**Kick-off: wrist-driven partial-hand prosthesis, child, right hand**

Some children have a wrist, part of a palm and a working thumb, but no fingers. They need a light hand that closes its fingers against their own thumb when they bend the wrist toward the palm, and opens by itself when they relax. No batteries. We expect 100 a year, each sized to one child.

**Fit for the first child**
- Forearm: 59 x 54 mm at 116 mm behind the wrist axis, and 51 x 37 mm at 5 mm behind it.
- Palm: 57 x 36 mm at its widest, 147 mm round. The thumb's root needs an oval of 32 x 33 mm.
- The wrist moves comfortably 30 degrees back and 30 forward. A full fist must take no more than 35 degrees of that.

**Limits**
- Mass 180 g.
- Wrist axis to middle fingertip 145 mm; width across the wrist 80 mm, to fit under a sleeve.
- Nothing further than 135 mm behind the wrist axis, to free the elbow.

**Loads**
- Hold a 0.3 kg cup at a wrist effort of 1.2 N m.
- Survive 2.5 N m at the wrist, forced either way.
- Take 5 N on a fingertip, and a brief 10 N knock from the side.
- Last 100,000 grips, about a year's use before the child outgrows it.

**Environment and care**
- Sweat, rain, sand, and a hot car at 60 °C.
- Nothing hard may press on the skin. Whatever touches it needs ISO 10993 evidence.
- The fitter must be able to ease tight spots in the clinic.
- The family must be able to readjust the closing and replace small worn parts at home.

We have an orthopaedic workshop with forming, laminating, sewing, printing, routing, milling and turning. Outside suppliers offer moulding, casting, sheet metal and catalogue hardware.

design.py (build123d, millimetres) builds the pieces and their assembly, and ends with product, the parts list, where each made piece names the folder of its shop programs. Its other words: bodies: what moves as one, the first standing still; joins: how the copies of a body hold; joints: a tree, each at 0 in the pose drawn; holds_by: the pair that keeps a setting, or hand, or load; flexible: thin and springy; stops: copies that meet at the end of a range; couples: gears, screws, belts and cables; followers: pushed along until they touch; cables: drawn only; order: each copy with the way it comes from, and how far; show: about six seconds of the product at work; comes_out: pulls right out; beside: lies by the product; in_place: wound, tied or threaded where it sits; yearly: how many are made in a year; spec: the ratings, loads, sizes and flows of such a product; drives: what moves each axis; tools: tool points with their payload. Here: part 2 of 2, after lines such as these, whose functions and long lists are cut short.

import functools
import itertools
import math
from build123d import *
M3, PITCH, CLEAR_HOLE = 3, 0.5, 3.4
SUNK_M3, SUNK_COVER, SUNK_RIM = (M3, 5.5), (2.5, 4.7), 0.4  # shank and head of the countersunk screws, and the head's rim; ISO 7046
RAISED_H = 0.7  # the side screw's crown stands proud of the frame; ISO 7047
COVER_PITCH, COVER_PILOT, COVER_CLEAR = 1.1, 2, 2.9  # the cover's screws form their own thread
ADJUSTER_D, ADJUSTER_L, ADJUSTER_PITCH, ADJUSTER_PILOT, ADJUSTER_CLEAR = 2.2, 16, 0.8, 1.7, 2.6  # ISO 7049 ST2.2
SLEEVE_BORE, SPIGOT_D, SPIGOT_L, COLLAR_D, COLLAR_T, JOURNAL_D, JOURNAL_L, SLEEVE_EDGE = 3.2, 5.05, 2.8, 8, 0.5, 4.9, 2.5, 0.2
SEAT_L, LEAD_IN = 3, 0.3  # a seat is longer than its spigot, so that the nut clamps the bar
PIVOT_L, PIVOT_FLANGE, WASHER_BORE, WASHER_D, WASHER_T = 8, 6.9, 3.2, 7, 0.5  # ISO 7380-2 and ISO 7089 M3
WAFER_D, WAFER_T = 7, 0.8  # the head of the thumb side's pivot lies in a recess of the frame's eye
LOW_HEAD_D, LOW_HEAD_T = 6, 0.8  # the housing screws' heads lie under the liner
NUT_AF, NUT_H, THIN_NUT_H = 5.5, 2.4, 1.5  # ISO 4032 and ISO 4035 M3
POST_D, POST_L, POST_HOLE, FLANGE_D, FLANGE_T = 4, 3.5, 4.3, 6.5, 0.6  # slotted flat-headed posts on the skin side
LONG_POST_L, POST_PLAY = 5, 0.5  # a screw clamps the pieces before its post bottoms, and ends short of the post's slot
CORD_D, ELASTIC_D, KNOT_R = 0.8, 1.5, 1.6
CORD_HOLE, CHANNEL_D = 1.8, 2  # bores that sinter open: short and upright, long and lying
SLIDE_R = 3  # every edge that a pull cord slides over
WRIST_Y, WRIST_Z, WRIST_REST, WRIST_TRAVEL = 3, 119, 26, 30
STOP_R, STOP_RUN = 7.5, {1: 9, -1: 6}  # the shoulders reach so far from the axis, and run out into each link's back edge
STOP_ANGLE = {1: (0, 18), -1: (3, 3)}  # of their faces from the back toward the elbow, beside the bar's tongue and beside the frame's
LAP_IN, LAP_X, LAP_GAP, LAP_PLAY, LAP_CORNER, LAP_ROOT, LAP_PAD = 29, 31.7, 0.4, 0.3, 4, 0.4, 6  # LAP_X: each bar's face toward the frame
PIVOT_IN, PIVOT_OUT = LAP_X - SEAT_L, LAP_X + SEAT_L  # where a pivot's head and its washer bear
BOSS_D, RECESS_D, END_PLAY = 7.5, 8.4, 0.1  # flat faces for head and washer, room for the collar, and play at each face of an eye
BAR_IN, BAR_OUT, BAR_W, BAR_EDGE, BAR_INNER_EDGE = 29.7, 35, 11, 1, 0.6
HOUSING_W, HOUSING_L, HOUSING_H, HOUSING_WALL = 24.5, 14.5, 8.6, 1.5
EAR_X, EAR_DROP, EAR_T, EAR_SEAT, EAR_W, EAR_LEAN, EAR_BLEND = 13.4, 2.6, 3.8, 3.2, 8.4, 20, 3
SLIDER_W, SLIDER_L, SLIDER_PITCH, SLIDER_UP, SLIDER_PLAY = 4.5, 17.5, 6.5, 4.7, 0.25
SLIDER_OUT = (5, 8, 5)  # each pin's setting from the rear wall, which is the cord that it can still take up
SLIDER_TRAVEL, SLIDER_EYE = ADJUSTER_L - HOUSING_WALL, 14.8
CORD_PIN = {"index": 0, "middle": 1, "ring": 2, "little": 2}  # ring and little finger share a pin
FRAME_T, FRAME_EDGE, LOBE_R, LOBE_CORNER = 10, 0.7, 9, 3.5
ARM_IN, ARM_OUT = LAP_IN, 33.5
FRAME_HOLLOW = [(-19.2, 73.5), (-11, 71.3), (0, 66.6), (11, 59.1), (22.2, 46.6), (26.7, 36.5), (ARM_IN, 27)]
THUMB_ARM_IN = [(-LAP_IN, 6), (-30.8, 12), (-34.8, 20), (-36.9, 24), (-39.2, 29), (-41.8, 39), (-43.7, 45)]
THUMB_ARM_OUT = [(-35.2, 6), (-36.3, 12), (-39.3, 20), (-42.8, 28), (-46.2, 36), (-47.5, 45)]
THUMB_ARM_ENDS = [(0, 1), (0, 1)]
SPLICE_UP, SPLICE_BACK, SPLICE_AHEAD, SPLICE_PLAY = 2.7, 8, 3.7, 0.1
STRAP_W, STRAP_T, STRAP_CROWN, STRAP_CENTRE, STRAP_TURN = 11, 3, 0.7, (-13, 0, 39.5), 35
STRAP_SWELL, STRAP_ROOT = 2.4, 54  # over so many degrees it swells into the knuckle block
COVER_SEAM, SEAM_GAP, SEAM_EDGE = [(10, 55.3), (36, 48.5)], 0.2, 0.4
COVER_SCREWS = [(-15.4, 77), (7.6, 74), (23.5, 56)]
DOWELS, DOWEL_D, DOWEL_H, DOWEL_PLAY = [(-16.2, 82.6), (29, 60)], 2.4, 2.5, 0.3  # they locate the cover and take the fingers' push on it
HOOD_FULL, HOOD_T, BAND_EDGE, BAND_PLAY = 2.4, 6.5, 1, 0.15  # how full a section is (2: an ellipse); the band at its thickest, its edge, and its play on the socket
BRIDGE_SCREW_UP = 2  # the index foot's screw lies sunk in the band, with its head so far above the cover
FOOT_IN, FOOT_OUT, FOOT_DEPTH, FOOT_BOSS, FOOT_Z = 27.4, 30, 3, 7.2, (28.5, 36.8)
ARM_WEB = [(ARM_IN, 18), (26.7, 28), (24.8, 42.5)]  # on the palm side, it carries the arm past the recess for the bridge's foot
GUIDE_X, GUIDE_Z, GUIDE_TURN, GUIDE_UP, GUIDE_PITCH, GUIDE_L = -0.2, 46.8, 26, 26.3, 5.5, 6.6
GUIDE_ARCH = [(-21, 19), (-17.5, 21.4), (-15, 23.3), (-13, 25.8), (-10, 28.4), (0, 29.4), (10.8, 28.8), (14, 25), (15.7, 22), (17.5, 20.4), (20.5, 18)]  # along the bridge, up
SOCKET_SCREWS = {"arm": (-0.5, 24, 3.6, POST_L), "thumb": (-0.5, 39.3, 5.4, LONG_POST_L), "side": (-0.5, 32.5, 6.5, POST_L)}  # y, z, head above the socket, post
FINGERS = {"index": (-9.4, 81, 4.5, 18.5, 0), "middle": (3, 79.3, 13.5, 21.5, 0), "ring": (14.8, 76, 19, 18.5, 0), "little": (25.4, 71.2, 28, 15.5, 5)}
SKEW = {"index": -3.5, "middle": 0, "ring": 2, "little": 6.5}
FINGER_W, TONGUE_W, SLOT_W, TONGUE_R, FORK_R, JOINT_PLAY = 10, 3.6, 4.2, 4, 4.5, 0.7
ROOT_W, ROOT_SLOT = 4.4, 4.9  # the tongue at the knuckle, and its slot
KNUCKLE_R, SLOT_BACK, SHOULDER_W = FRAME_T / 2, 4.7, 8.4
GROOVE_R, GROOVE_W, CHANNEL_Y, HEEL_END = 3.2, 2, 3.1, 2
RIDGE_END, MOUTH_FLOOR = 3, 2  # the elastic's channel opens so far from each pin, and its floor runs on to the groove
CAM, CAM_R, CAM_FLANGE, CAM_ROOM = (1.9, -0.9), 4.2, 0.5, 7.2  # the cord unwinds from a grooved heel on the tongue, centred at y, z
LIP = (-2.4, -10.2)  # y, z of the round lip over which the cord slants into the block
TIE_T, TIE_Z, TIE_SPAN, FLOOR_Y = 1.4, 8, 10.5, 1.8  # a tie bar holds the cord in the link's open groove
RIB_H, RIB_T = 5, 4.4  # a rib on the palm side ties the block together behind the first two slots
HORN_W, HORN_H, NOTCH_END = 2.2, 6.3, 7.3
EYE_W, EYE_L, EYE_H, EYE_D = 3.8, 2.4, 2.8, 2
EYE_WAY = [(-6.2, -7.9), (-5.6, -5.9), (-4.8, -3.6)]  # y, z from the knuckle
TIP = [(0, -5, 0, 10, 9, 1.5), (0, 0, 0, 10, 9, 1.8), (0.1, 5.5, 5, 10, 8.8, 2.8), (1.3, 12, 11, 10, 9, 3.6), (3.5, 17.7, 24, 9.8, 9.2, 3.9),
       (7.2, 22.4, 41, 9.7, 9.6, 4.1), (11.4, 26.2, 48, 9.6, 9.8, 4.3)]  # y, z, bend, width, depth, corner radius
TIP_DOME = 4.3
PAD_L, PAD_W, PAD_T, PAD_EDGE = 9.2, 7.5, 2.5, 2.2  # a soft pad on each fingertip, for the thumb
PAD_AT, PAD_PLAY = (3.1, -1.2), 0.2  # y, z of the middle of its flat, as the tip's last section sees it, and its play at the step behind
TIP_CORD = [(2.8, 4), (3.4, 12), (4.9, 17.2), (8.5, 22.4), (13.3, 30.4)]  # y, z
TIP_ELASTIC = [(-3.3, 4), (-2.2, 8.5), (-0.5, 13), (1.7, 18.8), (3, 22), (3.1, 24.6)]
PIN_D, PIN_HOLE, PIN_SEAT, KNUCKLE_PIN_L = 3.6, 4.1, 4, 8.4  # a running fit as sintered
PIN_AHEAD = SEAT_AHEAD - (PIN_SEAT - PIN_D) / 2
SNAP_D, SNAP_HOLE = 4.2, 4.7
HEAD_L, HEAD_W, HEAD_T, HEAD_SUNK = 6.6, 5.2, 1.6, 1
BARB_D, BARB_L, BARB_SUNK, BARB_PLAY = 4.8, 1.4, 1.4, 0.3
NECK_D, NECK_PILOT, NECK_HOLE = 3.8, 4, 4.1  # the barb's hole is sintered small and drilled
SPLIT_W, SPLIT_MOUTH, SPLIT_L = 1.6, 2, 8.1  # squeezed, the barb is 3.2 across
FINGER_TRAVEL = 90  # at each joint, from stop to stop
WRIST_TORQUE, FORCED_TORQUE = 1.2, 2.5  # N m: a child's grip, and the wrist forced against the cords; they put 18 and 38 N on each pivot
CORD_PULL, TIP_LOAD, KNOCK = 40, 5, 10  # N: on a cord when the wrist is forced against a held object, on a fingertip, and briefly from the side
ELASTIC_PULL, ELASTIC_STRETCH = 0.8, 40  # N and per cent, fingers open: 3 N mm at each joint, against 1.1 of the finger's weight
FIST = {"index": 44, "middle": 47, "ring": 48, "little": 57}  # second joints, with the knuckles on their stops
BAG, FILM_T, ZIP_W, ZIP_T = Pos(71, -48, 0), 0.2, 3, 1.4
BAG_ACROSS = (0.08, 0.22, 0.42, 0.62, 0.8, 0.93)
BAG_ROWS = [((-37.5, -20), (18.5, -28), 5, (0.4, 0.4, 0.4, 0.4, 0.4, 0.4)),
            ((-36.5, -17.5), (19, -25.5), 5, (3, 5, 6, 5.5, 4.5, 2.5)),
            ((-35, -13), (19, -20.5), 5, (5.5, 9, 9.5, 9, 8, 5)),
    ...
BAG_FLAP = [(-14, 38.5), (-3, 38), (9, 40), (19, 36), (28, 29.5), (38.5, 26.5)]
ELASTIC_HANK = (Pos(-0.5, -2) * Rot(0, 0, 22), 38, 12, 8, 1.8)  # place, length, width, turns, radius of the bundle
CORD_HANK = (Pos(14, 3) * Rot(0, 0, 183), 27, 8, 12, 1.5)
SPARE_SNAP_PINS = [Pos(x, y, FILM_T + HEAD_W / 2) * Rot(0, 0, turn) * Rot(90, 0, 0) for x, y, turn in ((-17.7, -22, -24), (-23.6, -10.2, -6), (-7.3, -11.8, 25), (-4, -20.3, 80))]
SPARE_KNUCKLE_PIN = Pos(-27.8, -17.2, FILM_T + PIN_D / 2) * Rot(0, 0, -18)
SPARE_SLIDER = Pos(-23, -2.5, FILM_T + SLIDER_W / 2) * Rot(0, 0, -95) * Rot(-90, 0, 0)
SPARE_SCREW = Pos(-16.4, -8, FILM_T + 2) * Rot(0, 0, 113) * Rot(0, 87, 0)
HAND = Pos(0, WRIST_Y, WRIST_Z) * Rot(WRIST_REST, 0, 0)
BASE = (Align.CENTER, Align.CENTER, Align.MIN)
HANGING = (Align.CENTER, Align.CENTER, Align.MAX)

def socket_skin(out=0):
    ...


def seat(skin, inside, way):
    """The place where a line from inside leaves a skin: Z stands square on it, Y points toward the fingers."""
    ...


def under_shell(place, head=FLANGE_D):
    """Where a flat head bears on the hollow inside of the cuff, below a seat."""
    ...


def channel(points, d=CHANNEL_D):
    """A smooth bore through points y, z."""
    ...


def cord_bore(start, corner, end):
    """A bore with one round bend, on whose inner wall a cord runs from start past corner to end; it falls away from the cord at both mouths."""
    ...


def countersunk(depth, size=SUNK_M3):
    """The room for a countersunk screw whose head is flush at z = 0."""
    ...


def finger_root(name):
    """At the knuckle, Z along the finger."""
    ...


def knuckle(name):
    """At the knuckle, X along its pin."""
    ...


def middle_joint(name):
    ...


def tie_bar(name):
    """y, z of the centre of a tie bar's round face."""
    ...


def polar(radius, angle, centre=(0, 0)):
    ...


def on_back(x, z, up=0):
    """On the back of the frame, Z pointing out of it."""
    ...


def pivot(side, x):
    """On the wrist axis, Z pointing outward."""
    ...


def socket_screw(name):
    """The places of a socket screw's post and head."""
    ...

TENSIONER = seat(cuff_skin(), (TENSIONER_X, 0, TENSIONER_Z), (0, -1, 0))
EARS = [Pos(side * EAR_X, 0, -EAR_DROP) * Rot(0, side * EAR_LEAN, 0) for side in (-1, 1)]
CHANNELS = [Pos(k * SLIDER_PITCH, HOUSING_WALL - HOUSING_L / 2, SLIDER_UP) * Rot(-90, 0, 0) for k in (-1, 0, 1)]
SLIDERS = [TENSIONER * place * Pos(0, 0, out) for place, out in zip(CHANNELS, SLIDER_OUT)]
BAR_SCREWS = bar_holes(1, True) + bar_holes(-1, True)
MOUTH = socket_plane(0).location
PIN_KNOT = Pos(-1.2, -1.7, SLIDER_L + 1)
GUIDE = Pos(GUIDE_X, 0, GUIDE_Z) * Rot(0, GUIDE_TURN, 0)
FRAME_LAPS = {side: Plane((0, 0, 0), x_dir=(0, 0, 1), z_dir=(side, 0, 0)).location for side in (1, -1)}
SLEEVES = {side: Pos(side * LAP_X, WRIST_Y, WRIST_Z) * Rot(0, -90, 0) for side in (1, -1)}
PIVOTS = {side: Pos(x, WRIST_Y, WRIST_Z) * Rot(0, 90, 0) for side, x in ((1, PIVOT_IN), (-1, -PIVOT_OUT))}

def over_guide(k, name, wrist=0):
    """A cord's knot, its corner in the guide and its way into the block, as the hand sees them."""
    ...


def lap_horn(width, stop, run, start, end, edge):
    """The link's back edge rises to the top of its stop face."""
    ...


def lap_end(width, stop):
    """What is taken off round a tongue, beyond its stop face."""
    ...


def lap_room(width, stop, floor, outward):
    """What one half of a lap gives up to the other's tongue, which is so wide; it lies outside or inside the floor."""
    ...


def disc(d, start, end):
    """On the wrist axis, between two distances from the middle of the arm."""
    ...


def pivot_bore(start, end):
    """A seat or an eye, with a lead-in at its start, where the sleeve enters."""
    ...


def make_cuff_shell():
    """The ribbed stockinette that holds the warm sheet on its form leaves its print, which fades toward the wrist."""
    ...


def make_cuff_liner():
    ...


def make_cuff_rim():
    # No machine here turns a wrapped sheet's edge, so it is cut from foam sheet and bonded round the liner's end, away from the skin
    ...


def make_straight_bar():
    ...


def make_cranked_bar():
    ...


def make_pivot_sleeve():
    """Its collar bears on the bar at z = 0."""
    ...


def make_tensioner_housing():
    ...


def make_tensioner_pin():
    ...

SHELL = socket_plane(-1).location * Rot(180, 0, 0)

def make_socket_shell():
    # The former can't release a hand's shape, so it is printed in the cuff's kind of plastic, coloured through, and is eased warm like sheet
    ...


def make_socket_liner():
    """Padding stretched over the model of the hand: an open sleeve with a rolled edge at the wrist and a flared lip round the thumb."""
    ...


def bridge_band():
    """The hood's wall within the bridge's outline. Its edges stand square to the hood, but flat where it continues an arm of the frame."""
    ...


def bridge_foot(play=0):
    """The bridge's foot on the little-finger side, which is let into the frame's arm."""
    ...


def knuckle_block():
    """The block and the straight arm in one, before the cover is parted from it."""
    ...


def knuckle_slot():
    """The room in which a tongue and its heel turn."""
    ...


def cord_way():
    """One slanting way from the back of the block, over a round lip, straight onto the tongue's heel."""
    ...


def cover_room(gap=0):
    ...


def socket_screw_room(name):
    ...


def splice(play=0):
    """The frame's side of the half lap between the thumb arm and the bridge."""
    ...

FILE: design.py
def make_hand_frame():
    with BuildPart() as frame:
        with BuildSketch(Plane.XZ):
            with BuildLine():
                Spline(THUMB_ARM_IN)
                Spline(THUMB_ARM_OUT, tangents=THUMB_ARM_ENDS)
                Line(THUMB_ARM_IN[-1], THUMB_ARM_OUT[-1])
                Polyline(THUMB_ARM_IN[0], (-LAP_IN, 0), (THUMB_ARM_OUT[0][0], 0), THUMB_ARM_OUT[0])
            make_face()
        extrude(amount=FRAME_T / 2, both=True)
        fillet(frame.edges().filter_by(GeomType.BSPLINE).sort_by(Axis.X)[:2], BAND_EDGE)
        add(splice(), mode=Mode.INTERSECT)
        fillet(frame.faces().sort_by(Axis.Z)[-1].edges().sort_by(Axis.Y)[-1], SPLICE_AHEAD)
        add(knuckle_block() - cover_room())
        add(bridge_foot(0.2), mode=Mode.SUBTRACT)
        with BuildSketch(Plane.XZ.offset(-FRAME_T / 2)):
            with BuildLine():
                ThreePointArc(ARM_WEB)
                Polyline(ARM_WEB[0], (FOOT_OUT, ARM_WEB[-1][1]), ARM_WEB[-1])
            make_face()
        extrude(amount=FRAME_T / 2 - FOOT_DEPTH - 0.2, dir=(0, -1, 0))
        with BuildSketch(Plane.XZ.offset(1 - FRAME_T / 2)):
            with BuildLine():
                behind = -KNUCKLE_R - JOINT_PLAY - 0.1 - RIB_T / 2
                run = [(knuckle(name) * Pos(x, 0, behind)).position for name, x in (("index", -4.5), ("middle", -4), ("ring", -5))]
                ThreePointArc([(p.X, p.Z) for p in run])
                offset(amount=RIB_T / 2)
            make_face()
        extrude(amount=RIB_H + 1, dir=(0, 1, 0))
        fillet(frame.faces().sort_by(Axis.Y)[-1].edges(), 1)
        add([knuckle(name) * knuckle_slot() for name in FINGERS], mode=Mode.SUBTRACT)
        with BuildPart() as dowels:
            with Locations([on_back(x, z, -FRAME_T / 2) for x, z in DOWELS]):
                Cylinder(DOWEL_D / 2, DOWEL_H, align=BASE)
            chamfer(dowels.edges().group_by(Axis.Y)[0], LEAD_IN)
        for side, lap in FRAME_LAPS.items():  # the eye lies inside the straight bar and outside the cranked one
            floor, near, far = (LAP_X - side * depth for depth in (LAP_GAP, COLLAR_T + END_PLAY, COLLAR_T + JOURNAL_L - END_PLAY))
            shoulder, tongue = (side * (90 - WRIST_REST + angle) for angle in STOP_ANGLE[side])
            outside, edge = (ARM_OUT, FRAME_EDGE) if side > 0 else (-THUMB_ARM_OUT[0][0], BAND_EDGE)
            add([lap * disc(FRAME_T, floor, ARM_IN if side > 0 else outside), lap * lap_horn(FRAME_T, tongue, STOP_RUN[side], ARM_IN, outside, edge)])
            add(lap * lap_end(FRAME_T, tongue), mode=Mode.SUBTRACT)
            add(lap * lap_room(BAR_W, shoulder, floor, side), mode=Mode.SUBTRACT)
            if side > 0:
                add(lap * disc(BOSS_D, far, ARM_IN))
            else:
                add(lap * disc(BOSS_D, far, outside), mode=Mode.SUBTRACT)
            add([lap * disc(RECESS_D, floor, near), lap * pivot_bore(near, far)], mode=Mode.SUBTRACT)
        with Locations([on_back(x, z) for x, z in COVER_SCREWS]):
            Cylinder(COVER_PILOT / 2, FRAME_T + 1, align=HANGING, mode=Mode.SUBTRACT)
        add([socket_screw_room(name) for name in SOCKET_SCREWS], mode=Mode.SUBTRACT)
        for angle in (5, *range(18, 163, 18), 174):  # the strap that cradles the socket below the thumb
            way = Vector(1, 0, 0).rotate(Axis.Z, angle).rotate(Axis.Y, -STRAP_TURN)
            on_socket = Plane(seat(socket_skin(), STRAP_CENTRE, way))
            along = Vector(0, 0, 1).rotate(Axis.Y, -STRAP_TURN).cross(on_socket.z_dir)
            swell = STRAP_SWELL * max(0, 1 - angle / STRAP_ROOT)
            thickness = STRAP_T + STRAP_CROWN * math.sin(math.radians(angle)) + swell
            lift = thickness / 2 + (0.2 if 18 < angle < 162 else 0.55)
            with BuildSketch(Plane(on_socket.offset(lift).origin, x_dir=on_socket.z_dir, z_dir=along)):
                RectangleRounded(thickness, STRAP_W + swell, 0.8)
        loft()
    return frame.part


def make_knuckle_cover():
    with BuildPart() as cover:
        add(knuckle_block() & cover_room(SEAM_GAP))
        rim = cover.edges().filter_by_position(Axis.Y, -0.01, 0.01)
        chamfer([edge for edge in rim if not FRAME_HOLLOW[0][0] + 0.2 < edge.center().X < ARM_OUT - 0.1], SEAM_EDGE)  # the seam is a groove along both sides
        for name in FINGERS:  # an eye behind each slot holds the elastic and hoods the cord's way in
            with BuildSketch(Plane(knuckle(name) * Pos(0, -FRAME_T / 2, -SLOT_BACK))):
                RectangleRounded(EYE_W, 2 * EYE_H, 1.4)
            extrude(amount=-EYE_L)
            for room in (knuckle_slot(), cord_way(), channel(EYE_WAY, EYE_D)):
                add(knuckle(name) * room, mode=Mode.SUBTRACT)
        with Locations([on_back(x, z, -FRAME_T / 2) for x, z in DOWELS]):
            Cylinder((DOWEL_D + DOWEL_PLAY) / 2, DOWEL_H + DOWEL_PLAY, align=BASE, mode=Mode.SUBTRACT)
        with Locations(on_back(*COVER_SCREWS[0])):
            Hole(COVER_CLEAR / 2)
        for x, z in COVER_SCREWS[1:]:
            add(on_back(x, z) * countersunk(8, SUNK_COVER), mode=Mode.SUBTRACT)
    return cover.part


def make_bridge():
    with BuildPart() as bridge:
        add(bridge_band())
        with Locations(socket_screw("thumb")[0] * Pos(0, SPLICE_BACK - SPLICE_PLAY, 0)):  # the seam with the thumb arm
            Box(2 * FRAME_T, 2 * FRAME_T, 2 * FRAME_T, align=(Align.CENTER, Align.MIN, Align.CENTER), mode=Mode.SUBTRACT)
        back = bridge.faces().sort_by_distance((GUIDE_X, -GUIDE_UP, GUIDE_Z))[0]
        fillet(back.edges().sort_by(SortBy.LENGTH)[-1], BAND_EDGE)
        with BuildPart() as guide:
            with BuildSketch(Plane(GUIDE).offset(-GUIDE_L / 2)):
                with BuildLine():
                    arch = Spline([(x, -up) for x, up in GUIDE_ARCH])
                    Line(arch @ 0, arch @ 1)
                make_face()
            extrude(amount=GUIDE_L, dir=Plane(GUIDE).z_dir)
            fillet(guide.edges().filter_by(GeomType.BSPLINE), BAND_EDGE)
        add(socket_skin(BAND_PLAY), mode=Mode.SUBTRACT)
        with Locations(on_back(-ARM_OUT, 0)):  # only the thumb end reaches below the frame's back
            Box(100, 100, 2 * FRAME_T, align=(Align.MIN, Align.MIN, Align.MAX), mode=Mode.SUBTRACT)
        add(splice(SPLICE_PLAY), mode=Mode.SUBTRACT)
        add(bridge_foot())
        add([cord_bore(*over_guide(k, name, WRIST_TRAVEL)) for k, name in enumerate(FINGERS)], mode=Mode.SUBTRACT)
        add(knuckle("index") * knuckle_slot(), mode=Mode.SUBTRACT)
        add(on_back(*COVER_SCREWS[0], BRIDGE_SCREW_UP) * countersunk(8, SUNK_COVER), mode=Mode.SUBTRACT)
        add([socket_screw_room(name) for name in ("thumb", "side")], mode=Mode.SUBTRACT)
    return bridge.part


# ---------------------------------------------------------------- Fingers

def first_segment(name):
    """A link with a tongue at each end, solid at both roots. Its flat shoulders stop both joints at straight and at a right angle."""
    length, hinge, back, tie = FINGERS[name][3], Rot(0, -SKEW[name], 0), -FRAME_T / 2, tie_bar(name)
    front, across_pin = length - FORK_R, Plane(hinge * Plane.YZ.location)
    with BuildPart() as segment:
        with BuildSketch(Plane.XZ):
            with BuildLine():
                flank = TangentArc((FINGER_W / 2, front), (SHOULDER_W / 2, KNUCKLE_R - JOINT_PLAY), tangent=(0, -1))
                Polyline(flank @ 0, (0, front), (0, KNUCKLE_R - JOINT_PLAY), flank @ 1)
            make_face()
            mirror(about=Plane.YZ)
        extrude(amount=FRAME_T / 2, both=True)
        fillet(segment.edges().filter_by(GeomType.CIRCLE), 1.4)
        split(bisect_by=Plane(hinge).offset(KNUCKLE_R))
        for place, radius in ((hinge, KNUCKLE_R), (Pos(0, 0, length), FORK_R)):
            with Locations(place):
                Cylinder(radius + JOINT_PLAY, 2 * FINGER_W, rotation=(0, 90, 0), mode=Mode.SUBTRACT)
        with BuildSketch(across_pin):  # the knuckle's tongue, with its heel
            Circle(TONGUE_R)
            with Locations(CAM):
                Circle(CAM_R + CAM_FLANGE)
            Polygon((back, -1.5), (-3, -2.4), polar(CAM_R + CAM_FLANGE, 20, CAM), (-back, KNUCKLE_R), (-back, TIE_Z), (back, TIE_Z), align=None)
        extrude(amount=ROOT_W / 2, both=True)
        with BuildSketch(Plane.YZ):  # the second joint's tongue
            with Locations((0, length)):
                Circle(TONGUE_R)
            Polygon((back, TIE_Z), (TONGUE_R, TIE_Z), (TONGUE_R, length), (-3, length + 2.4), (back, length + 1.5), align=None)
        extrude(amount=TONGUE_W / 2, both=True)
        with BuildSketch(across_pin):  # one groove round the heel for the cord, and over the pin for the elastic
            Polygon((-FRAME_T, -FRAME_T), (FRAME_T, -FRAME_T), (FRAME_T, HEEL_END), (-MOUTH_FLOOR, HEEL_END), (-MOUTH_FLOOR, RIDGE_END), (-FRAME_T, RIDGE_END), align=None)
            Circle(GROOVE_R, mode=Mode.SUBTRACT)
            with Locations(CAM):
                Circle(CAM_R, mode=Mode.SUBTRACT)
        extrude(amount=GROOVE_W / 2, both=True, mode=Mode.SUBTRACT)
        with BuildSketch(Plane.YZ):  # it runs on under the tie bar and round the second tongue; the cord lifts out of it as the finger bends
            ridge_end, end = length - RIDGE_END, length + FRAME_T
            Polygon((CAM[0] + CAM_R, 0), (FRAME_T, 0), (FRAME_T, end), (-FRAME_T, end), (-FRAME_T, ridge_end), (-MOUTH_FLOOR, ridge_end), (-MOUTH_FLOOR, length),
                    (GROOVE_R - 0.1, length), (GROOVE_R - 0.1, front), (FLOOR_Y, tie[1] + 1), (FLOOR_Y, TIE_Z - 1), align=None)
            for centre, radius in (((0, length), GROOVE_R), (tie, SLIDE_R)):
                with Locations(centre):
                    Circle(radius, mode=Mode.SUBTRACT)
        extrude(amount=CORD_HOLE / 2, both=True, mode=Mode.SUBTRACT)
        with Locations((0, -CHANNEL_Y, length / 2)):  # the elastic runs under the back
            Cylinder(CHANNEL_D / 2 + 0.05, length - 2 * RIDGE_END + 0.4, mode=Mode.SUBTRACT)
        for place, d in ((hinge, PIN_HOLE), (Pos(0, 0, length), SNAP_HOLE)):
            with Locations(place):
                Cylinder(d / 2, FINGER_W, rotation=(0, 90, 0), mode=Mode.SUBTRACT)
    return segment.part


def make_index_first_segment():
    return first_segment("index")


def make_long_first_segment():
    return first_segment("middle")


def make_first_segment():
    return first_segment("ring")


def make_short_first_segment():
    return first_segment("little")


def shortened(rows, by):
    """Rows y, z, ... of a tip segment whose straight part is shorter."""
    start, end = TIP[2][1], TIP[4][1]
    return [(y - by * share / 4, z - by * share, *rest) for y, z, *rest in rows for share in [min(max((z - start) / (end - start), 0), 1)]]


def tip_lip(shorter):
    """y, z of the centre of the round lip where the cord enters a tip segment."""
    y, z = shortened(TIP_CORD, shorter)[1]
    return y + CHANNEL_D / 2 + SLIDE_R + 0.1, z


def pad_seat(shorter):
    """On the flat under a tip segment's pad: Z points out of it, Y back toward the joint."""
    y, z, bend = shortened(TIP, shorter)[-1][:3]
    return Pos(0, y, z) * Rot(-bend, 0, 0) * Pos(0, *PAD_AT) * Rot(-90, 0, 0)


def tip_segment(shorter):
    """A forked segment with a fixed bend in place of the third joint."""
    rows = shortened(TIP, shorter)
    with BuildPart() as tip:
        for y, z, bend, width, depth, corner in rows:
            section = Plane(Pos(0, y, z) * Rot(-bend, 0, 0))
            with BuildSketch(section):
                RectangleRounded(width, depth, corner)
        loft()
        with BuildPart() as pad:
            with BuildSketch(section):
                RectangleRounded(width, depth, corner)
            extrude(amount=TIP_DOME)
            fillet(pad.faces().sort_by(Axis(section.origin, section.z_dir))[-1].edges(), TIP_DOME - 0.3)
        with Locations(pad_seat(shorter) * Pos(0, PAD_L / 2 + PAD_PLAY, 0)):  # a flat for the soft pad
            Box(2 * FINGER_W, 2 * FINGER_W, FINGER_W, align=(Align.CENTER, Align.MAX, Align.MIN), mode=Mode.SUBTRACT)
        with BuildPart(mode=Mode.PRIVATE) as horn:
            with BuildSketch(Plane.YZ.offset(SLOT_W / 2 - 1)) as side:
                Polygon((-HORN_H, -FORK_R), (-2, -FORK_R), (-2, 4), (-3, 4), (-HORN_H, -2.5), align=None)
                fillet(side.vertices().group_by(Axis.X)[0], 1)
            extrude(amount=HORN_W + 1)
        add([horn.part, horn.part.mirror(Plane.YZ)])
        with BuildSketch(Plane.YZ):  # the fork's end: square on the back, round on the palm side
            with Locations((0, -FORK_R)):
                Rectangle(20, 2, align=(Align.CENTER, Align.MAX))
            Polygon((0, 0), (0, -6), (8, -6), (8, -2), align=None)
            Circle(FORK_R - 0.02, mode=Mode.SUBTRACT)
        extrude(amount=FINGER_W, both=True, mode=Mode.SUBTRACT)
        with Locations((0, 0, SLOT_BACK)):
            Box(SLOT_W, 20, 20, align=HANGING, mode=Mode.SUBTRACT)
        for way in (TIP_CORD, TIP_ELASTIC):
            add(channel(shortened(way, shorter)), mode=Mode.SUBTRACT)
            with Locations((0, *shortened(way, shorter)[-1])):
                Sphere(KNOT_R, mode=Mode.SUBTRACT)  # the knot's seat
        with BuildSketch(Plane.YZ):  # a notch in the back for the elastic
            lip, (mouth_y, mouth_z) = tip_lip(shorter), shortened(TIP_CORD, shorter)[1]
            Polygon(TIP_CORD[0], (FRAME_T, TIP_CORD[0][1]), (FRAME_T, mouth_z), (mouth_y, mouth_z), align=None)
            with Locations(lip):
                Circle(SLIDE_R, mode=Mode.SUBTRACT)
            with Locations((-GROOVE_R, NOTCH_END)):
                Rectangle(FORK_R, FORK_R, align=Align.MAX)
        extrude(amount=CORD_HOLE / 2, both=True, mode=Mode.SUBTRACT)
        with Locations(Pos(SLOT_W / 2, 0, 0) * Rot(0, 90, 0)):  # a lead-in for the barb
            Cone(NECK_PILOT / 2 + LEAD_IN, NECK_PILOT / 2, LEAD_IN, align=BASE, mode=Mode.SUBTRACT)
        for d, side in ((SNAP_HOLE, -1), (NECK_PILOT, 1)):
            Cylinder(d / 2, FINGER_W, rotation=(0, side * 90, 0), align=BASE, mode=Mode.SUBTRACT)
        with BuildSketch(Plane.YZ.offset(HEAD_SUNK - FINGER_W / 2)):
            SlotOverall(HEAD_L + 0.5, HEAD_W + 0.5, rotation=90)
        extrude(amount=-3, mode=Mode.SUBTRACT)
        with BuildSketch(Plane.YZ.offset(FINGER_W / 2 - BARB_SUNK)):
            Circle(BARB_D / 2 + 0.5)
        extrude(amount=3, mode=Mode.SUBTRACT)
    return tip.part


def make_tip_segment():
    return tip_segment(0)


def make_short_tip_segment():
    return tip_segment(FINGERS["little"][4])


def make_fingertip_pad():
    """It is bonded on at z = 0."""
    with BuildPart() as pad:
        with BuildSketch():
            SlotOverall(PAD_L, PAD_W, rotation=90)
        extrude(amount=PAD_T)
        fillet(pad.edges().group_by(Axis.Z)[-1], PAD_EDGE)
    return pad.part


def make_knuckle_pin():
    with BuildPart() as pin:
        Cylinder(PIN_D / 2, KNUCKLE_PIN_L, rotation=(0, 90, 0))
        chamfer(pin.edges().filter_by(GeomType.CIRCLE), 0.3)
    return pin.part


def make_snap_pin():
    neck, catch = HEAD_SUNK - FINGER_W / 2, FINGER_W / 2 - BARB_SUNK + BARB_PLAY
    with BuildPart() as pin:
        with BuildSketch(Plane.YZ.offset(neck)):
            SlotOverall(HEAD_L, HEAD_W, rotation=90)
        extrude(amount=-HEAD_T)
        fillet(pin.faces().sort_by(Axis.X)[0].edges(), 0.4)
        with BuildSketch():
            Polygon((neck, 0), (catch, 0), (catch, NECK_D / 2), (SLOT_W / 2 - 0.1, NECK_D / 2), (TONGUE_W / 2 - 0.1, SNAP_D / 2), (neck, SNAP_D / 2), align=None)
        revolve(axis=Axis.X)
        for along, across in ((0, BARB_D), (0.3, BARB_D), (BARB_L, NECK_D)):  # the barb is oval, so that it is round when squeezed; its catch is square
            with BuildSketch(Plane.YZ.offset(catch + along)):
                SlotOverall(across, NECK_D - 0.2)
        loft(ruled=True)
        with BuildSketch():
            with Locations((catch + BARB_L, 0)):
                SlotOverall(2 * SPLIT_L, SPLIT_W)
            Polygon((catch, SPLIT_W / 2), (catch, -SPLIT_W / 2), (catch + BARB_L, -SPLIT_MOUTH / 2), (catch + BARB_L, SPLIT_MOUTH / 2), align=None)  # the legs' tips don't meet first
        extrude(amount=BARB_D, both=True, mode=Mode.SUBTRACT)
    return pin.part


# ---------------------------------------------------------------- Bought parts

def screw(length, head, key=0):
    """A screw from its head's outline r, z, with a hexagon socket for that key, or else a cross recess."""
    shank, top = head[0][0], head[-1][1]
    with BuildPart() as part:
        with BuildSketch(Plane.XZ):
            with BuildLine():
                Polyline(head[-1], (0, top), (0, -length), (shank - 0.3, -length), (shank, 0.3 - length), *head[:3])
                if len(head) > 3:
                    ThreePointArc(head[2:])
            make_face()
        revolve(axis=Axis.Z)
        if key:
            with BuildSketch(Plane.XY.offset(top)):
                RegularPolygon(key / 2, 6, major_radius=False)
            extrude(amount=-1.1, mode=Mode.SUBTRACT)
        else:
            with BuildSketch(Plane.XZ, Plane.YZ):
                Polygon((-shank, top), (-0.45, top - shank), (0.45, top - shank), (shank, top), align=None)
            extrude(amount=shank / 4, both=True, mode=Mode.SUBTRACT)
    return part.part


def make_countersunk_screw(length, size=SUNK_M3):
    shank, head = size[0] / 2, size[1] / 2
    return screw(length, [(shank, shank - head - SUNK_RIM), (head, -SUNK_RIM), (head, 0)])


def make_side_screw():
    shank, head = SUNK_M3[0] / 2, SUNK_M3[1] / 2
    return screw(8, [(shank, shank - head - SUNK_RIM), (head, -SUNK_RIM), (head, 0), (2, 0.4), (1, RAISED_H)])


def make_adjusting_screw():
    return screw(ADJUSTER_L, [(ADJUSTER_D / 2, 0), (2, 0), (2, 0.7), (1.75, 1.25), (1.2, 1.6)])


def make_pivot_screw():
    with BuildPart() as flanged:
        add(screw(PIVOT_L, [(M3 / 2, 0), (2.6, 0), (2.6, 0.6), (2, 1.2), (1.2, 1.65)], key=2))
        Cylinder(PIVOT_FLANGE / 2, 0.5, align=BASE)
    return flanged.part


def make_flush_pivot_screw():
    return screw(PIVOT_L, [(M3 / 2, 0), (WAFER_D / 2, 0), (WAFER_D / 2, WAFER_T / 2), (2.8, 0.65), (1.8, WAFER_T)], key=2)


def make_pivot_washer():
    with BuildPart() as washer:
        Cylinder(WASHER_D / 2, WASHER_T, align=BASE)
        Hole(WASHER_BORE / 2)
    return washer.part


def make_housing_screw():
    return screw(8, [(M3 / 2, 0), (LOW_HEAD_D / 2, 0), (LOW_HEAD_D / 2, LOW_HEAD_T)], key=1.5)


def make_nut(height=NUT_H):
    with BuildPart() as nut:
        Cylinder(NUT_AF / 2 + 0.45, height, align=BASE)
        chamfer(nut.edges().filter_by(GeomType.CIRCLE), 0.5)
        with BuildSketch():
            RegularPolygon(NUT_AF / 2, 6, major_radius=False)
        extrude(amount=height, mode=Mode.INTERSECT)
        Hole(M3 / 2)
    return nut.part


def make_screw_post(length=POST_L):
    with BuildPart() as post:
        Cylinder(FLANGE_D / 2, FLANGE_T, align=HANGING)
        Cylinder(POST_D / 2, length, align=BASE)
        Hole(M3 / 2)
        with Locations((0, 0, -FLANGE_T)):
            Box(FLANGE_D + 1, 0.8, 0.4, align=BASE, mode=Mode.SUBTRACT)
    return post.part


def make_knot():
    d, lay = 0.6, 0.4
    turns = [math.radians(angle) for angle in range(10, 351, 10)]
    with BuildPart() as knot:
        with BuildLine():
            path = Spline([Vector(KNOT_R - d / 2 - lay + lay * math.cos(3 * t), 0, 1.3 * lay * math.sin(3 * t)).rotate(Axis.Z, math.degrees(2 * t)) for t in turns])
        with BuildSketch(Plane(path @ 0, z_dir=path % 0)):
            Circle(d / 2)
        sweep()
    return knot.part


def make_zip_bag():
    """A soft pouch that swells over the spares and falls to its seams, with the zip's rib and the flap beyond it."""
    lines = []
    for left, right, bow, heights in BAG_ROWS:
        across = zip((0, *BAG_ACROSS, 1), (2 * FILM_T, *heights, 2 * FILM_T))
        points = [Vector(left) * (1 - share) + Vector(right) * share + Vector(0, -4 * bow * share * (1 - share), z) for share, z in across]
        lines.append(Wire([Edge.make_spline(points, parameters=[0, *BAG_ACROSS, 1])]))
    pouch, (left, right) = Solid.extrude(Shell.make_loft(lines).face(), (0, 0, -12)), map(Vector, BAG_ROWS[-1][:2])
    with BuildPart() as bag:
        add(pouch)
        split(bisect_by=Plane.XY)
        add((Pos(0, 0, -1.5 * FILM_T) * pouch).split(Plane.XY.offset(FILM_T)), mode=Mode.SUBTRACT)
        with BuildPart() as rib:
            with BuildSketch():
                SlotCenterPoint((right + left) / 2, right, ZIP_W)
            extrude(amount=ZIP_T)
            fillet(rib.edges().group_by(Axis.Z)[-1], ZIP_T / 2)
        with BuildSketch():
            with BuildLine():
                Spline(BAG_FLAP)
                Polyline(BAG_FLAP[0], left, right, BAG_FLAP[-1])
            make_face()
        extrude(amount=2 * FILM_T, dir=(0, 0, 1))
        with BuildSketch(Plane.XY.offset(2 * FILM_T + 0.1)):  # the mouth, between the zip's two lips
            SlotCenterPoint((right + left) / 2, right + (left - right) / 8, 2 * ZIP_W)
        extrude(amount=FILM_T / 2, mode=Mode.SUBTRACT)
    return bag.part


# ---------------------------------------------------------------- Cords

GREEN_CORD, WHITE_CORD = "#46603f fabric", "#f2f0ee fabric"
PAIRS = {("index", "middle"): (-4.3, 74.5), ("ring", "little"): (17.5, 68)}  # each pair's elastics are tied together at x, z
TIES = [HAND * on_back(x, z, 1.1) for x, z in PAIRS.values()]


def at(place, x=0, y=0, z=0):
    return list((place * Pos(x, y, z)).position)


def way(place, x=0, y=0, z=0):
    return list((place * Pos(x, y, z)).position - place.position)


def through_finger(name, in_block, on_tongue, in_link, in_tip):
    """A cord's points y, z on the block and the link, from the knuckle, and on the tip segment, from its joint."""
    runs = (("hand", knuckle(name), in_block), (f"{name} link", knuckle(name), on_tongue), (f"{name} link", finger_root(name), in_link),
            (f"{name} tip", middle_joint(name), shortened(in_tip, FINGERS[name][4])))
    return [[body, at(HAND * place, 0, *p)] for body, place, points in runs for p in points]


def pull_cord(k, name):
    """It turns once in the guide and once over the block's lip, lies round the link's heel, and spans the second joint freely."""
    knot, corner, entry = over_guide(k, name)
    in_guide = [corner + (end - corner).normalized() * 1.2 for end in (knot, entry)]
    on_lip = [polar(SLIDE_R + CORD_D / 2, angle, LIP) for angle in (135, 112)]
    on_heel = [polar(CAM_R + CORD_D / 2, angle, CAM) for angle in range(-40, 21, 15)]
    under_tie = [polar(SLIDE_R + CORD_D / 2, angle, tie_bar(name)) for angle in (205, 180)]
    return {"d": CORD_D, "finish": GREEN_CORD,
            "through": [[f"pin {CORD_PIN[name] + 1}", at(HAND, *knot)], *(["hand", at(HAND, *p)] for p in in_guide),
                        *through_finger(name, on_lip, on_heel, under_tie, [(TIP_CORD[1][0] + (CHANNEL_D - CORD_D) / 2, TIP_CORD[1][1]), *TIP_CORD[2:]])]}

def hitch(pin):
    """The cord's end passes the pin's eye and goes once round its nose."""
    side, corner = (SLIDER_W + CORD_D) / 2, SLIDER_W / 2 + 0.1
    turn = [(-side, -0.5, 1.5), (-side, 0, 0.3), (0, 0, 0.3), (side, 0, 0.3), (corner, -corner, -1.1), (0, -side, -1.2), (-corner, -corner, -1.1), (-side, 0, -1),
            (-corner, corner, -0.9), (0, side, -0.4), (corner, corner, 0.4), (side, 0, 1.1), (corner, -corner, 0.2), (0, -side, 1.5)]
    return {"d": CORD_D, "finish": GREEN_CORD,
            "through": [[f"pin {pin + 1}", p] for p in (at(SLIDERS[pin] * PIN_KNOT), *(at(SLIDERS[pin], x, y, SLIDER_EYE + z) for x, y, z in turn), at(SLIDERS[pin] * PIN_KNOT, x=0.5))]}


def elastic(name):
    """Tied at ELASTIC_PULL, so that it holds the open finger against its stops with the palm down."""
    knot = next(place for pair, place in zip(PAIRS, TIES) if name in pair)
    tail, length, over = [["hand", at(knot, 0.5, -5.5, 1.6)]] * (name == "index"), FINGERS[name][3], GROOVE_R + ELASTIC_D / 2
    in_link = [(-CHANNEL_Y - 0.1, RIDGE_END + 1), (-CHANNEL_Y - 0.1, length - RIDGE_END - 1), (-over, length)]
    return {"d": ELASTIC_D, "finish": WHITE_CORD,
            "through": [*tail, ["hand", at(knot)], *through_finger(name, EYE_WAY, [polar(over, 170)], in_link, [(-over, 0.3), *TIP_ELASTIC])]}


def hank(d, finish, place, length, width, turns, bundle):
    """Spare cord in a skein, each turn at another place round the bundle, and its end wound twice round the waist."""
    steps, middle, points = 16, FILM_T + 1.5 * d + bundle, []
    for k in range(turns * steps):
        along = 2 * math.pi * k / steps
        twist, waist = along * (1 + 1 / turns), 0.35 + (0.9 + 0.6 * math.sin(along)) * math.sin(along) ** 2
        out = 1.8 * bundle * math.cos(twist)
        points.append(((width / 2 + out) * waist * math.cos(along), (length / 2 + out) * math.sin(along), middle + bundle * math.sin(twist) - d * math.sin(along) ** 2))
    for k in range(2 * steps):
        x, z = polar(1, 360 * k / steps)
        points.append(((width / 5 + bundle + d / 2) * x, 1.5 * d * k / steps, middle + (bundle + d) * z))
    return {"d": d, "finish": finish, "through": [["cuff", at(BAG * place, *point)] for point in points]}


def tip_knot(name, tip_way):
    return HAND * middle_joint(name) * Pos(0, *shortened(tip_way, FINGERS[name][4])[-1])


if __name__ == "__main__":
    knot, snap_pin, knuckle_pin, slider, adjuster = make_knot(), make_snap_pin(), make_knuckle_pin(), make_tensioner_pin(), make_adjusting_screw()
    tip, pad, nut, post = make_tip_segment(), make_fingertip_pad(), make_nut(), make_screw_post()
    sunk = {length: make_countersunk_screw(length) for length in (5, 6)}
    assembly = Compound(children=[
        make_cuff_shell(),  # Cuff shell
        make_cuff_liner(),  # Cuff liner
        make_cuff_rim(),  # Cuff rim
        make_straight_bar(),  # Straight bar
        make_cranked_bar(),  # Cranked bar
        *[head * sunk[6] for _, head in BAR_SCREWS],  # Short screw
        *[under_shell(place) * post for place, _ in BAR_SCREWS],  # Screw post
        TENSIONER * make_tensioner_housing(),  # Tensioner housing
        *[under_shell(TENSIONER * ear, LOW_HEAD_D) * Rot(180, 0, 0) * make_housing_screw() for ear in EARS],  # Housing screw
        *[TENSIONER * ear * Pos(0, 0, EAR_SEAT) * nut for ear in EARS],  # Nut
        *[place * slider for place in SLIDERS],  # Tensioner pin
        *[TENSIONER * place * Pos(0, 0, -HOUSING_WALL) * Rot(180, 0, 0) * adjuster for place in CHANNELS],  # Adjusting screw
        *[place * make_pivot_sleeve() for place in SLEEVES.values()],  # Pivot sleeve
        PIVOTS[1] * Rot(180, 0, 0) * make_pivot_screw(),  # Pivot screw
        PIVOTS[-1] * Rot(180, 0, 0) * make_flush_pivot_screw(),  # Flush pivot screw
        *[place * Pos(0, 0, PIVOT_OUT - PIVOT_IN) * make_pivot_washer() for place in PIVOTS.values()],  # Pivot washer
        *[place * Pos(0, 0, PIVOT_OUT - PIVOT_IN + WASHER_T) * make_nut(THIN_NUT_H) for place in PIVOTS.values()],  # Pivot nut
        HAND * make_hand_frame(),  # Hand frame
        HAND * make_knuckle_cover(),  # Knuckle cover
        HAND * make_bridge(),  # Bridge
        HAND * SHELL * make_socket_shell(),  # Socket shell
        HAND * MOUTH * make_socket_liner(),  # Socket liner
        *[HAND * socket_screw(name)[0] * post for name in ("arm", "side")],  # Screw post
        HAND * socket_screw("thumb")[0] * make_screw_post(LONG_POST_L),  # Long screw post
        HAND * socket_screw("arm")[1] * sunk[5],  # Arm screw
        HAND * socket_screw("thumb")[1] * sunk[6],  # Short screw
        HAND * socket_screw("side")[1] * make_side_screw(),  # Side screw
        HAND * on_back(*COVER_SCREWS[0], BRIDGE_SCREW_UP) * make_countersunk_screw(12, SUNK_COVER),  # Bridge screw
        *[HAND * on_back(x, z) * make_countersunk_screw(10, SUNK_COVER) for x, z in COVER_SCREWS[1:]],  # Cover screw
        *[HAND * knuckle(name) * Pos(0, 0, PIN_AHEAD) * knuckle_pin for name in FINGERS],  # Knuckle pin
        HAND * finger_root("index") * make_index_first_segment(),  # Index first segment
        HAND * finger_root("middle") * make_long_first_segment(),  # Long first segment
        HAND * finger_root("ring") * make_first_segment(),  # First segment
        HAND * finger_root("little") * make_short_first_segment(),  # Short first segment
        *[HAND * middle_joint(name) * tip for name in ("index", "middle", "ring")],  # Tip segment
        HAND * middle_joint("little") * make_short_tip_segment(),  # Short tip segment
        *[HAND * middle_joint(name) * pad_seat(FINGERS[name][4]) * pad for name in FINGERS],  # Fingertip pad
        *[HAND * middle_joint(name) * snap_pin for name in FINGERS],  # Snap pin
        *[tip_knot(name, TIP_CORD) * knot for name in FINGERS],  # Cord knot
        *[place * PIN_KNOT * knot for place in SLIDERS],  # Cord knot
        *[tip_knot(name, TIP_ELASTIC) * Rot(55, 0, 0) * knot for name in FINGERS],  # Elastic knot
        *[place * knot for place in TIES],  # Elastic knot
        BAG * make_zip_bag(),  # Spares bag
        *[BAG * place * snap_pin for place in SPARE_SNAP_PINS],  # Snap pin
        BAG * SPARE_KNUCKLE_PIN * knuckle_pin,  # Knuckle pin
        BAG * SPARE_SLIDER * slider,  # Tensioner pin
        BAG * SPARE_SCREW * adjuster,  # Adjusting screw
    ])


# ---------------------------------------------------------------- Product

def copies(name, *numbers):
    return [f"{name}-{n}" for n in numbers]


def made(name, material="PA12", finish="white plastic", **more):
    return {name: {"folder": name.lower().replace(" ", "_"), "material": material, "finish": finish, **more}}


def fastener(name, start, end, male=True, d=M3, pitch=PITCH):
    return {"bought": name, "material": "stainless steel 304", "finish": "stainless steel",
            "threads": [{"male": male, "d": d, "pitch": pitch, "from": [0, 0, start], "to": [0, 0, end]}]}


def put(copy, place, travel, **along):
    return {"put": [copy], "from": way(place, **along), "travel": travel}


LINKS = dict(zip(FINGERS, ("Index first segment-1", "Long first segment-1", "First segment-1", "Short first segment-1")))
TIPS = dict(zip(FINGERS, (*copies("Tip segment", 1, 2, 3), "Short tip segment-1")))
NUMBERED = list(enumerate(FINGERS, 1))
SOCKET_FIXINGS = [("arm", "Screw post-5", "Arm screw-1"), ("thumb", "Long screw post-1", "Short screw-5"), ("side", "Screw post-6", "Side screw-1")]
PIVOT_SCREWS = {1: "Pivot screw-1", 2: "Flush pivot screw-1"}
LOCKED = [*([f"{nut}-{n}", f"{bolt}-{n}"] for nut, bolt, count in (("Nut", "Housing screw", 2), ("Screw post", "Short screw", 4)) for n in range(1, count + 1)),
          *([f"Pivot nut-{n}", bolt] for n, bolt in PIVOT_SCREWS.items()), *(pair for _, *pair in SOCKET_FIXINGS)]
SPARES = [*copies("Snap pin", 5, 6, 7, 8), "Knuckle pin-5", "Tensioner pin-4", "Adjusting screw-4"]

product = {
    "name": "Wrist-driven partial-hand prosthesis for a child",
    "yearly": 100,
    "pieces": {
        **made("Cuff shell", "PET", "#cf937e plastic"),
        **made("Cuff liner", "foam", "#dc9c7c foam"), **made("Cuff rim", "foam", "#dc9c7c foam"),
        **made("Socket shell", "PETG", "#cf937e plastic"),
        **made("Socket liner", "fabric", "#dc9c7c foam"),
        **made("Straight bar"), **made("Cranked bar"), **made("Tensioner housing"),
        **made("Tensioner pin"), **made("Hand frame"), **made("Knuckle cover"), **made("Bridge"),
        **made("Index first segment"), **made("First segment"), **made("Long first segment"), **made("Short first segment"),
        **made("Tip segment"), **made("Short tip segment"), **made("Knuckle pin"), **made("Snap pin"),
        **made("Fingertip pad", "rubber", "#dc9c7c foam"),  # silicone
        **made("Pivot sleeve", "stainless steel 303", "stainless steel"),
        "Arm screw": fastener("ISO 7046 countersunk cross-recess screw M3x5", -1.6, -5),
        "Short screw": fastener("ISO 7046 countersunk cross-recess screw M3x6", -1.6, -6),
        "Side screw": fastener("ISO 7047 raised countersunk cross-recess screw M3x8", -1.6, -8),
        "Cover screw": fastener("countersunk thread-forming screw for plastics 2.5x10", -1.5, -10, d=SUNK_COVER[0], pitch=-COVER_PITCH),
        "Bridge screw": fastener("countersunk thread-forming screw for plastics 2.5x12", -1.5, -12, d=SUNK_COVER[0], pitch=-COVER_PITCH),
        "Adjusting screw": fastener("ISO 7049 pan-head tapping screw ST2.2x16", 0, -ADJUSTER_L, d=ADJUSTER_D, pitch=-ADJUSTER_PITCH),
        "Housing screw": fastener("ultra-low-head hexagon socket screw M3x8", 0, -8),
        "Screw post": fastener("slotted flat-head sleeve nut M3, barrel 4 x 3.5", -FLANGE_T, POST_L, male=False),
        "Long screw post": fastener("slotted flat-head sleeve nut M3, barrel 4 x 5", -FLANGE_T, LONG_POST_L, male=False),
        "Pivot screw": fastener("flanged button-head hexagon socket screw M3x8, ISO 7380-2", 0, -PIVOT_L),
        "Flush pivot screw": fastener("wafer-head hexagon socket screw M3x8, head 7 x 0.8", 0, -PIVOT_L),
        "Pivot washer": {"bought": "ISO7089 M3"},
        "Pivot nut": {"bought": "ISO4035 M3"},
        "Nut": {"bought": "ISO4032 M3"},
        "Spares bag": {"bought": "zip bag 60 x 55", "material": "LDPE", "finish": "clear", "flexible": True},
        "Cord knot": {"bought": "knot in braided UHMWPE line 0.8", "material": "fabric", "finish": GREEN_CORD},
        "Elastic knot": {"bought": f"knot in elastic cord {ELASTIC_D}, tied at {ELASTIC_PULL} N, {ELASTIC_STRETCH}% stretched", "material": "rubber", "finish": WHITE_CORD},
    },
    "bodies": {
        "cuff": ["Cuff shell-1"],
        "hand": ["Hand frame-1", "Knuckle cover-1", "Bridge-1", "Socket shell-1", "Socket liner-1", "Bridge screw-1", *copies("Cover screw", 1, 2),
                 *(copy for _, *pair in SOCKET_FIXINGS for copy in pair), *copies("Knuckle pin", 1, 2, 3, 4), *copies("Elastic knot", 5, 6)],
        **{f"{name} link": [LINKS[name]] for name in FINGERS},
        **{f"{name} tip": [TIPS[name], f"Fingertip pad-{n}", f"Snap pin-{n}", f"Cord knot-{n}", f"Elastic knot-{n}"] for n, name in NUMBERED},
        **{f"pin {n}": [f"Tensioner pin-{n}", f"Cord knot-{n + 4}"] for n in (1, 2, 3)},
        **{f"screw {n}": [f"Adjusting screw-{n}"] for n in (1, 2, 3)},
    },
    "joins": [["Cuff liner-1", "Cuff shell-1", "glue"],  # over its rear half only, so that its front lifts off the posts and screw heads
              ["Cuff rim-1", "Cuff liner-1", "glue"], ["Cuff rim-1", "Cuff shell-1", "glue"],
              ["Socket liner-1", "Socket shell-1", "glue"],  # on the back and the palm, so that its sides lift off the posts
              *([*pair, "glue"] for pair in LOCKED),  # a thread locker for use beside plastics, which a key undoes
              ["Pivot sleeve-1", "Straight bar-1", "press"], ["Pivot sleeve-2", "Cranked bar-1", "press"],
              *([f"Fingertip pad-{n}", TIPS[name], "glue"] for n, name in NUMBERED),
              *([f"Snap pin-{n}", TIPS[name], "snap"] for n, name in NUMBERED)],
    "joints": [
        {"name": "wrist", "type": "hinge", "on": "cuff", "moves": "hand", "at": at(HAND), "axis": [-1, 0, 0], "range": [0, WRIST_TRAVEL], "holds_by": "hand"},
        *({"name": f"{name} knuckle", "type": "hinge", "on": "hand", "moves": f"{name} link", "at": at(HAND * knuckle(name)),
           "axis": way(HAND * knuckle(name), x=-1), "range": [0, FINGER_TRAVEL]} for name in FINGERS),
        *({"name": f"{name} second joint", "type": "hinge", "on": f"{name} link", "moves": f"{name} tip", "at": at(HAND * middle_joint(name)),
           "axis": way(HAND * middle_joint(name), x=-1), "range": [0, FINGER_TRAVEL]} for name in FINGERS),
        # The cords are tied with the pins well forward. Fully unscrewed, a pin comes out with its cords still on it.
        *({"name": f"tensioner {n}", "type": "slide", "on": "cuff", "moves": f"pin {n}", "at": at(place), "axis": way(place, z=1),
           "range": [-out, SLIDER_TRAVEL - out], "comes_out": True} for n, place, out in zip((1, 2, 3), SLIDERS, SLIDER_OUT)),
        *({"name": f"adjuster {n}", "type": "screw", "pitch": ADJUSTER_PITCH, "on": f"pin {n}", "moves": f"screw {n}", "at": at(place), "axis": way(place, z=1),
           "range": [(out - SLIDER_TRAVEL) * 360 / ADJUSTER_PITCH, out * 360 / ADJUSTER_PITCH], "comes_out": True} for n, place, out in zip((1, 2, 3), SLIDERS, SLIDER_OUT)),
    ],
    "stops": [*({"joint": "wrist", "at": 0, "between": ["Hand frame-1", bar]} for bar in ("Straight bar-1", "Cranked bar-1")),
              *({"joint": f"{name} knuckle", "at": end, "between": [LINKS[name], stop]} for name in FINGERS
                for end, stop in ((0, "Knuckle cover-1"), (FINGER_TRAVEL, "Hand frame-1"))),
              *({"joint": f"{name} second joint", "at": end, "between": [TIPS[name], LINKS[name]]} for name in FINGERS for end in (0, FINGER_TRAVEL)),
              *({"joint": f"tensioner {n}", "at": -out, "between": [f"Tensioner pin-{n}", "Tensioner housing-1"]} for n, out in enumerate(SLIDER_OUT, 1))],
    "couples": [
        *({"follows": f"{name} {joint}", "drive": "wrist", "ratio": closed / WRIST_TRAVEL, "cable": True}
          for name in FINGERS for joint, closed in (("knuckle", FINGER_TRAVEL), ("second joint", FIST[name]))),
    ],
    # The cords, and no spring, draw each tensioner pin forward until its screw's head seats on the housing
    "followers": [{"joint": f"tensioner {n}", "between": [f"Adjusting screw-{n}", "Tensioner housing-1"], "toward": 1} for n in (1, 2, 3)],
    # The wearer's wrist is the only drive: there is no supply, motor, sensor or wire.
    "drives": [],
    "cables": [*(pull_cord(k, name) for k, name in enumerate(FINGERS)), *map(elastic, FINGERS), *map(hitch, range(3)),
               hank(ELASTIC_D, WHITE_CORD, *ELASTIC_HANK), hank(CORD_D, GREEN_CORD, *CORD_HANK)],
    "order": [
        {"put": ["Cuff shell-1"]},
        {"group": "tensioner", "steps": [
            {"put": ["Tensioner housing-1"]},
            *(step for n, place in enumerate(SLIDERS, 1) for step in (put(f"Tensioner pin-{n}", place, 25, z=1), put(f"Adjusting screw-{n}", place, 20, z=-1)))]},
        put("@tensioner", TENSIONER, 20, z=1),
        *(step for n, ear in enumerate(EARS, 1) for step in (put(f"Housing screw-{n}", TENSIONER * ear, 12, z=-1), put(f"Nut-{n}", TENSIONER * ear, 15, z=1))),
        *(step for n, side, bar in ((1, 1, "Straight bar"), (2, -1, "Cranked bar")) for step in (
            {"group": bar.lower(), "steps": [{"put": [f"{bar}-1"]}, put(f"Pivot sleeve-{n}", SLEEVES[side], 10, z=1)]}, put(f"@{bar.lower()}", pivot(side, 0), 20, z=1))),
        *(step for n, (place, _) in enumerate(BAR_SCREWS, 1) for step in (put(f"Screw post-{n}", place, 10, z=-1), put(f"Short screw-{n}", place, 15, z=1))),
        {"put": ["Cuff liner-1"], "from": [0, 0, -1], "travel": 130},
        {"put": ["Cuff rim-1"], "from": [0, 0, -1], "travel": 15},
        *({"group": f"{name} finger", "steps": [{"put": [LINKS[name]]}, put(TIPS[name], HAND * middle_joint(name), 20, z=1),
                                                put(f"Fingertip pad-{n}", HAND * middle_joint(name) * pad_seat(FINGERS[name][4]), 10, z=1),
                                                put(f"Snap pin-{n}", HAND * middle_joint(name), 15, x=-1), put(f"Knuckle pin-{n}", HAND * knuckle(name), 15, x=-1)]} for n, name in NUMBERED),
        {"group": "hand", "steps": [
            {"put": ["Hand frame-1"]},
            *(put(f"@{name} finger", HAND, 30, y=-1) for name in FINGERS),
            put("Knuckle cover-1", HAND, 20, y=-1),
            {"put": copies("Cover screw", 1, 2), "from": way(HAND, y=-1), "travel": 20}]},
        {"put": ["@hand"], "path": [way(HAND, x=-SEAT_L), way(HAND, z=30)]},
        # Each pivot is driven from the thumb side to 0.15 N m, and its nut held from the other, before the socket goes in.
        *(put(copy, HAND, 12, x=end) for n, bolt in PIVOT_SCREWS.items() for copy, end in ((bolt, -1), (f"Pivot washer-{n}", 1), (f"Pivot nut-{n}", 1))),
        {"put": ["Socket shell-1"], "path": [way(HAND, y=-35), way(HAND, y=-25, z=15)]},
        put("Bridge-1", HAND, 40, y=-1),
        put("Bridge screw-1", HAND, 20, y=-1),
        *(step for name, post, screw_copy in SOCKET_FIXINGS for step in (put(post, HAND * socket_screw(name)[0], 10, z=-1), put(screw_copy, HAND * socket_screw(name)[0], 15, z=1))),
        {"put": ["Socket liner-1"], "in_place": "opened"},  # folded, pushed in and spread; it peels out the same way
        {"put": copies("Elastic knot", *range(1, 7)), "in_place": "tied"},
        {"put": copies("Cord knot", *range(1, 8)), "in_place": "tied"},
        *({"put": spares, "from": [0, 0, 1], "travel": 20} for spares in (SPARES[-1:], SPARES[:-1])),
        {"put": ["Spares bag-1"], "in_place": "opened"},  # the spares go in through its mouth
    ],
    "show": [{"move": {"wrist": WRIST_TRAVEL}, "seconds": 1.6}, {"move": {"wrist": 0}, "seconds": 1.4},
             {"move": {"wrist": WRIST_TRAVEL}, "seconds": 1.6}, {"move": {"wrist": 0}, "seconds": 1.4}],
    "beside": ["Spares bag-1", *SPARES],
    "tools": [{"on": "Hand frame-1", "at": at(HAND, 5, 22, 72), "payload_kg": 0.3}],
    "spec": {"grams": 150,
             "loads": [*({"on": TIPS[name], "newtons": TIP_LOAD, "way": way(HAND, y=-1), "at": at(tip_knot(name, TIP_CORD))} for name in ("index", "middle")),
                       *({"on": TIPS[name], "newtons": KNOCK, "way": way(HAND * knuckle(name), x=side), "at": at(tip_knot(name, TIP_ELASTIC))} for name, side in (("index", -1), ("middle", 1))),
                       {"joint": "wrist", "newton_metres": FORCED_TORQUE},
                       {"on": "Tensioner pin-3", "newtons": 2 * CORD_PULL, "way": way(SLIDERS[2], z=1), "at": at(SLIDERS[2], z=SLIDER_L)}],
             # The wrist always works all four fingers: its whole effort, for eight joints and the cords' friction, is referred to one knuckle.
             "work": [{"drive": "wrist", "by": "hand", "out": "index knuckle", "travel": FINGER_TRAVEL, "newtons": 1000 * WRIST_TORQUE * WRIST_TRAVEL / FINGER_TRAVEL}]},
}
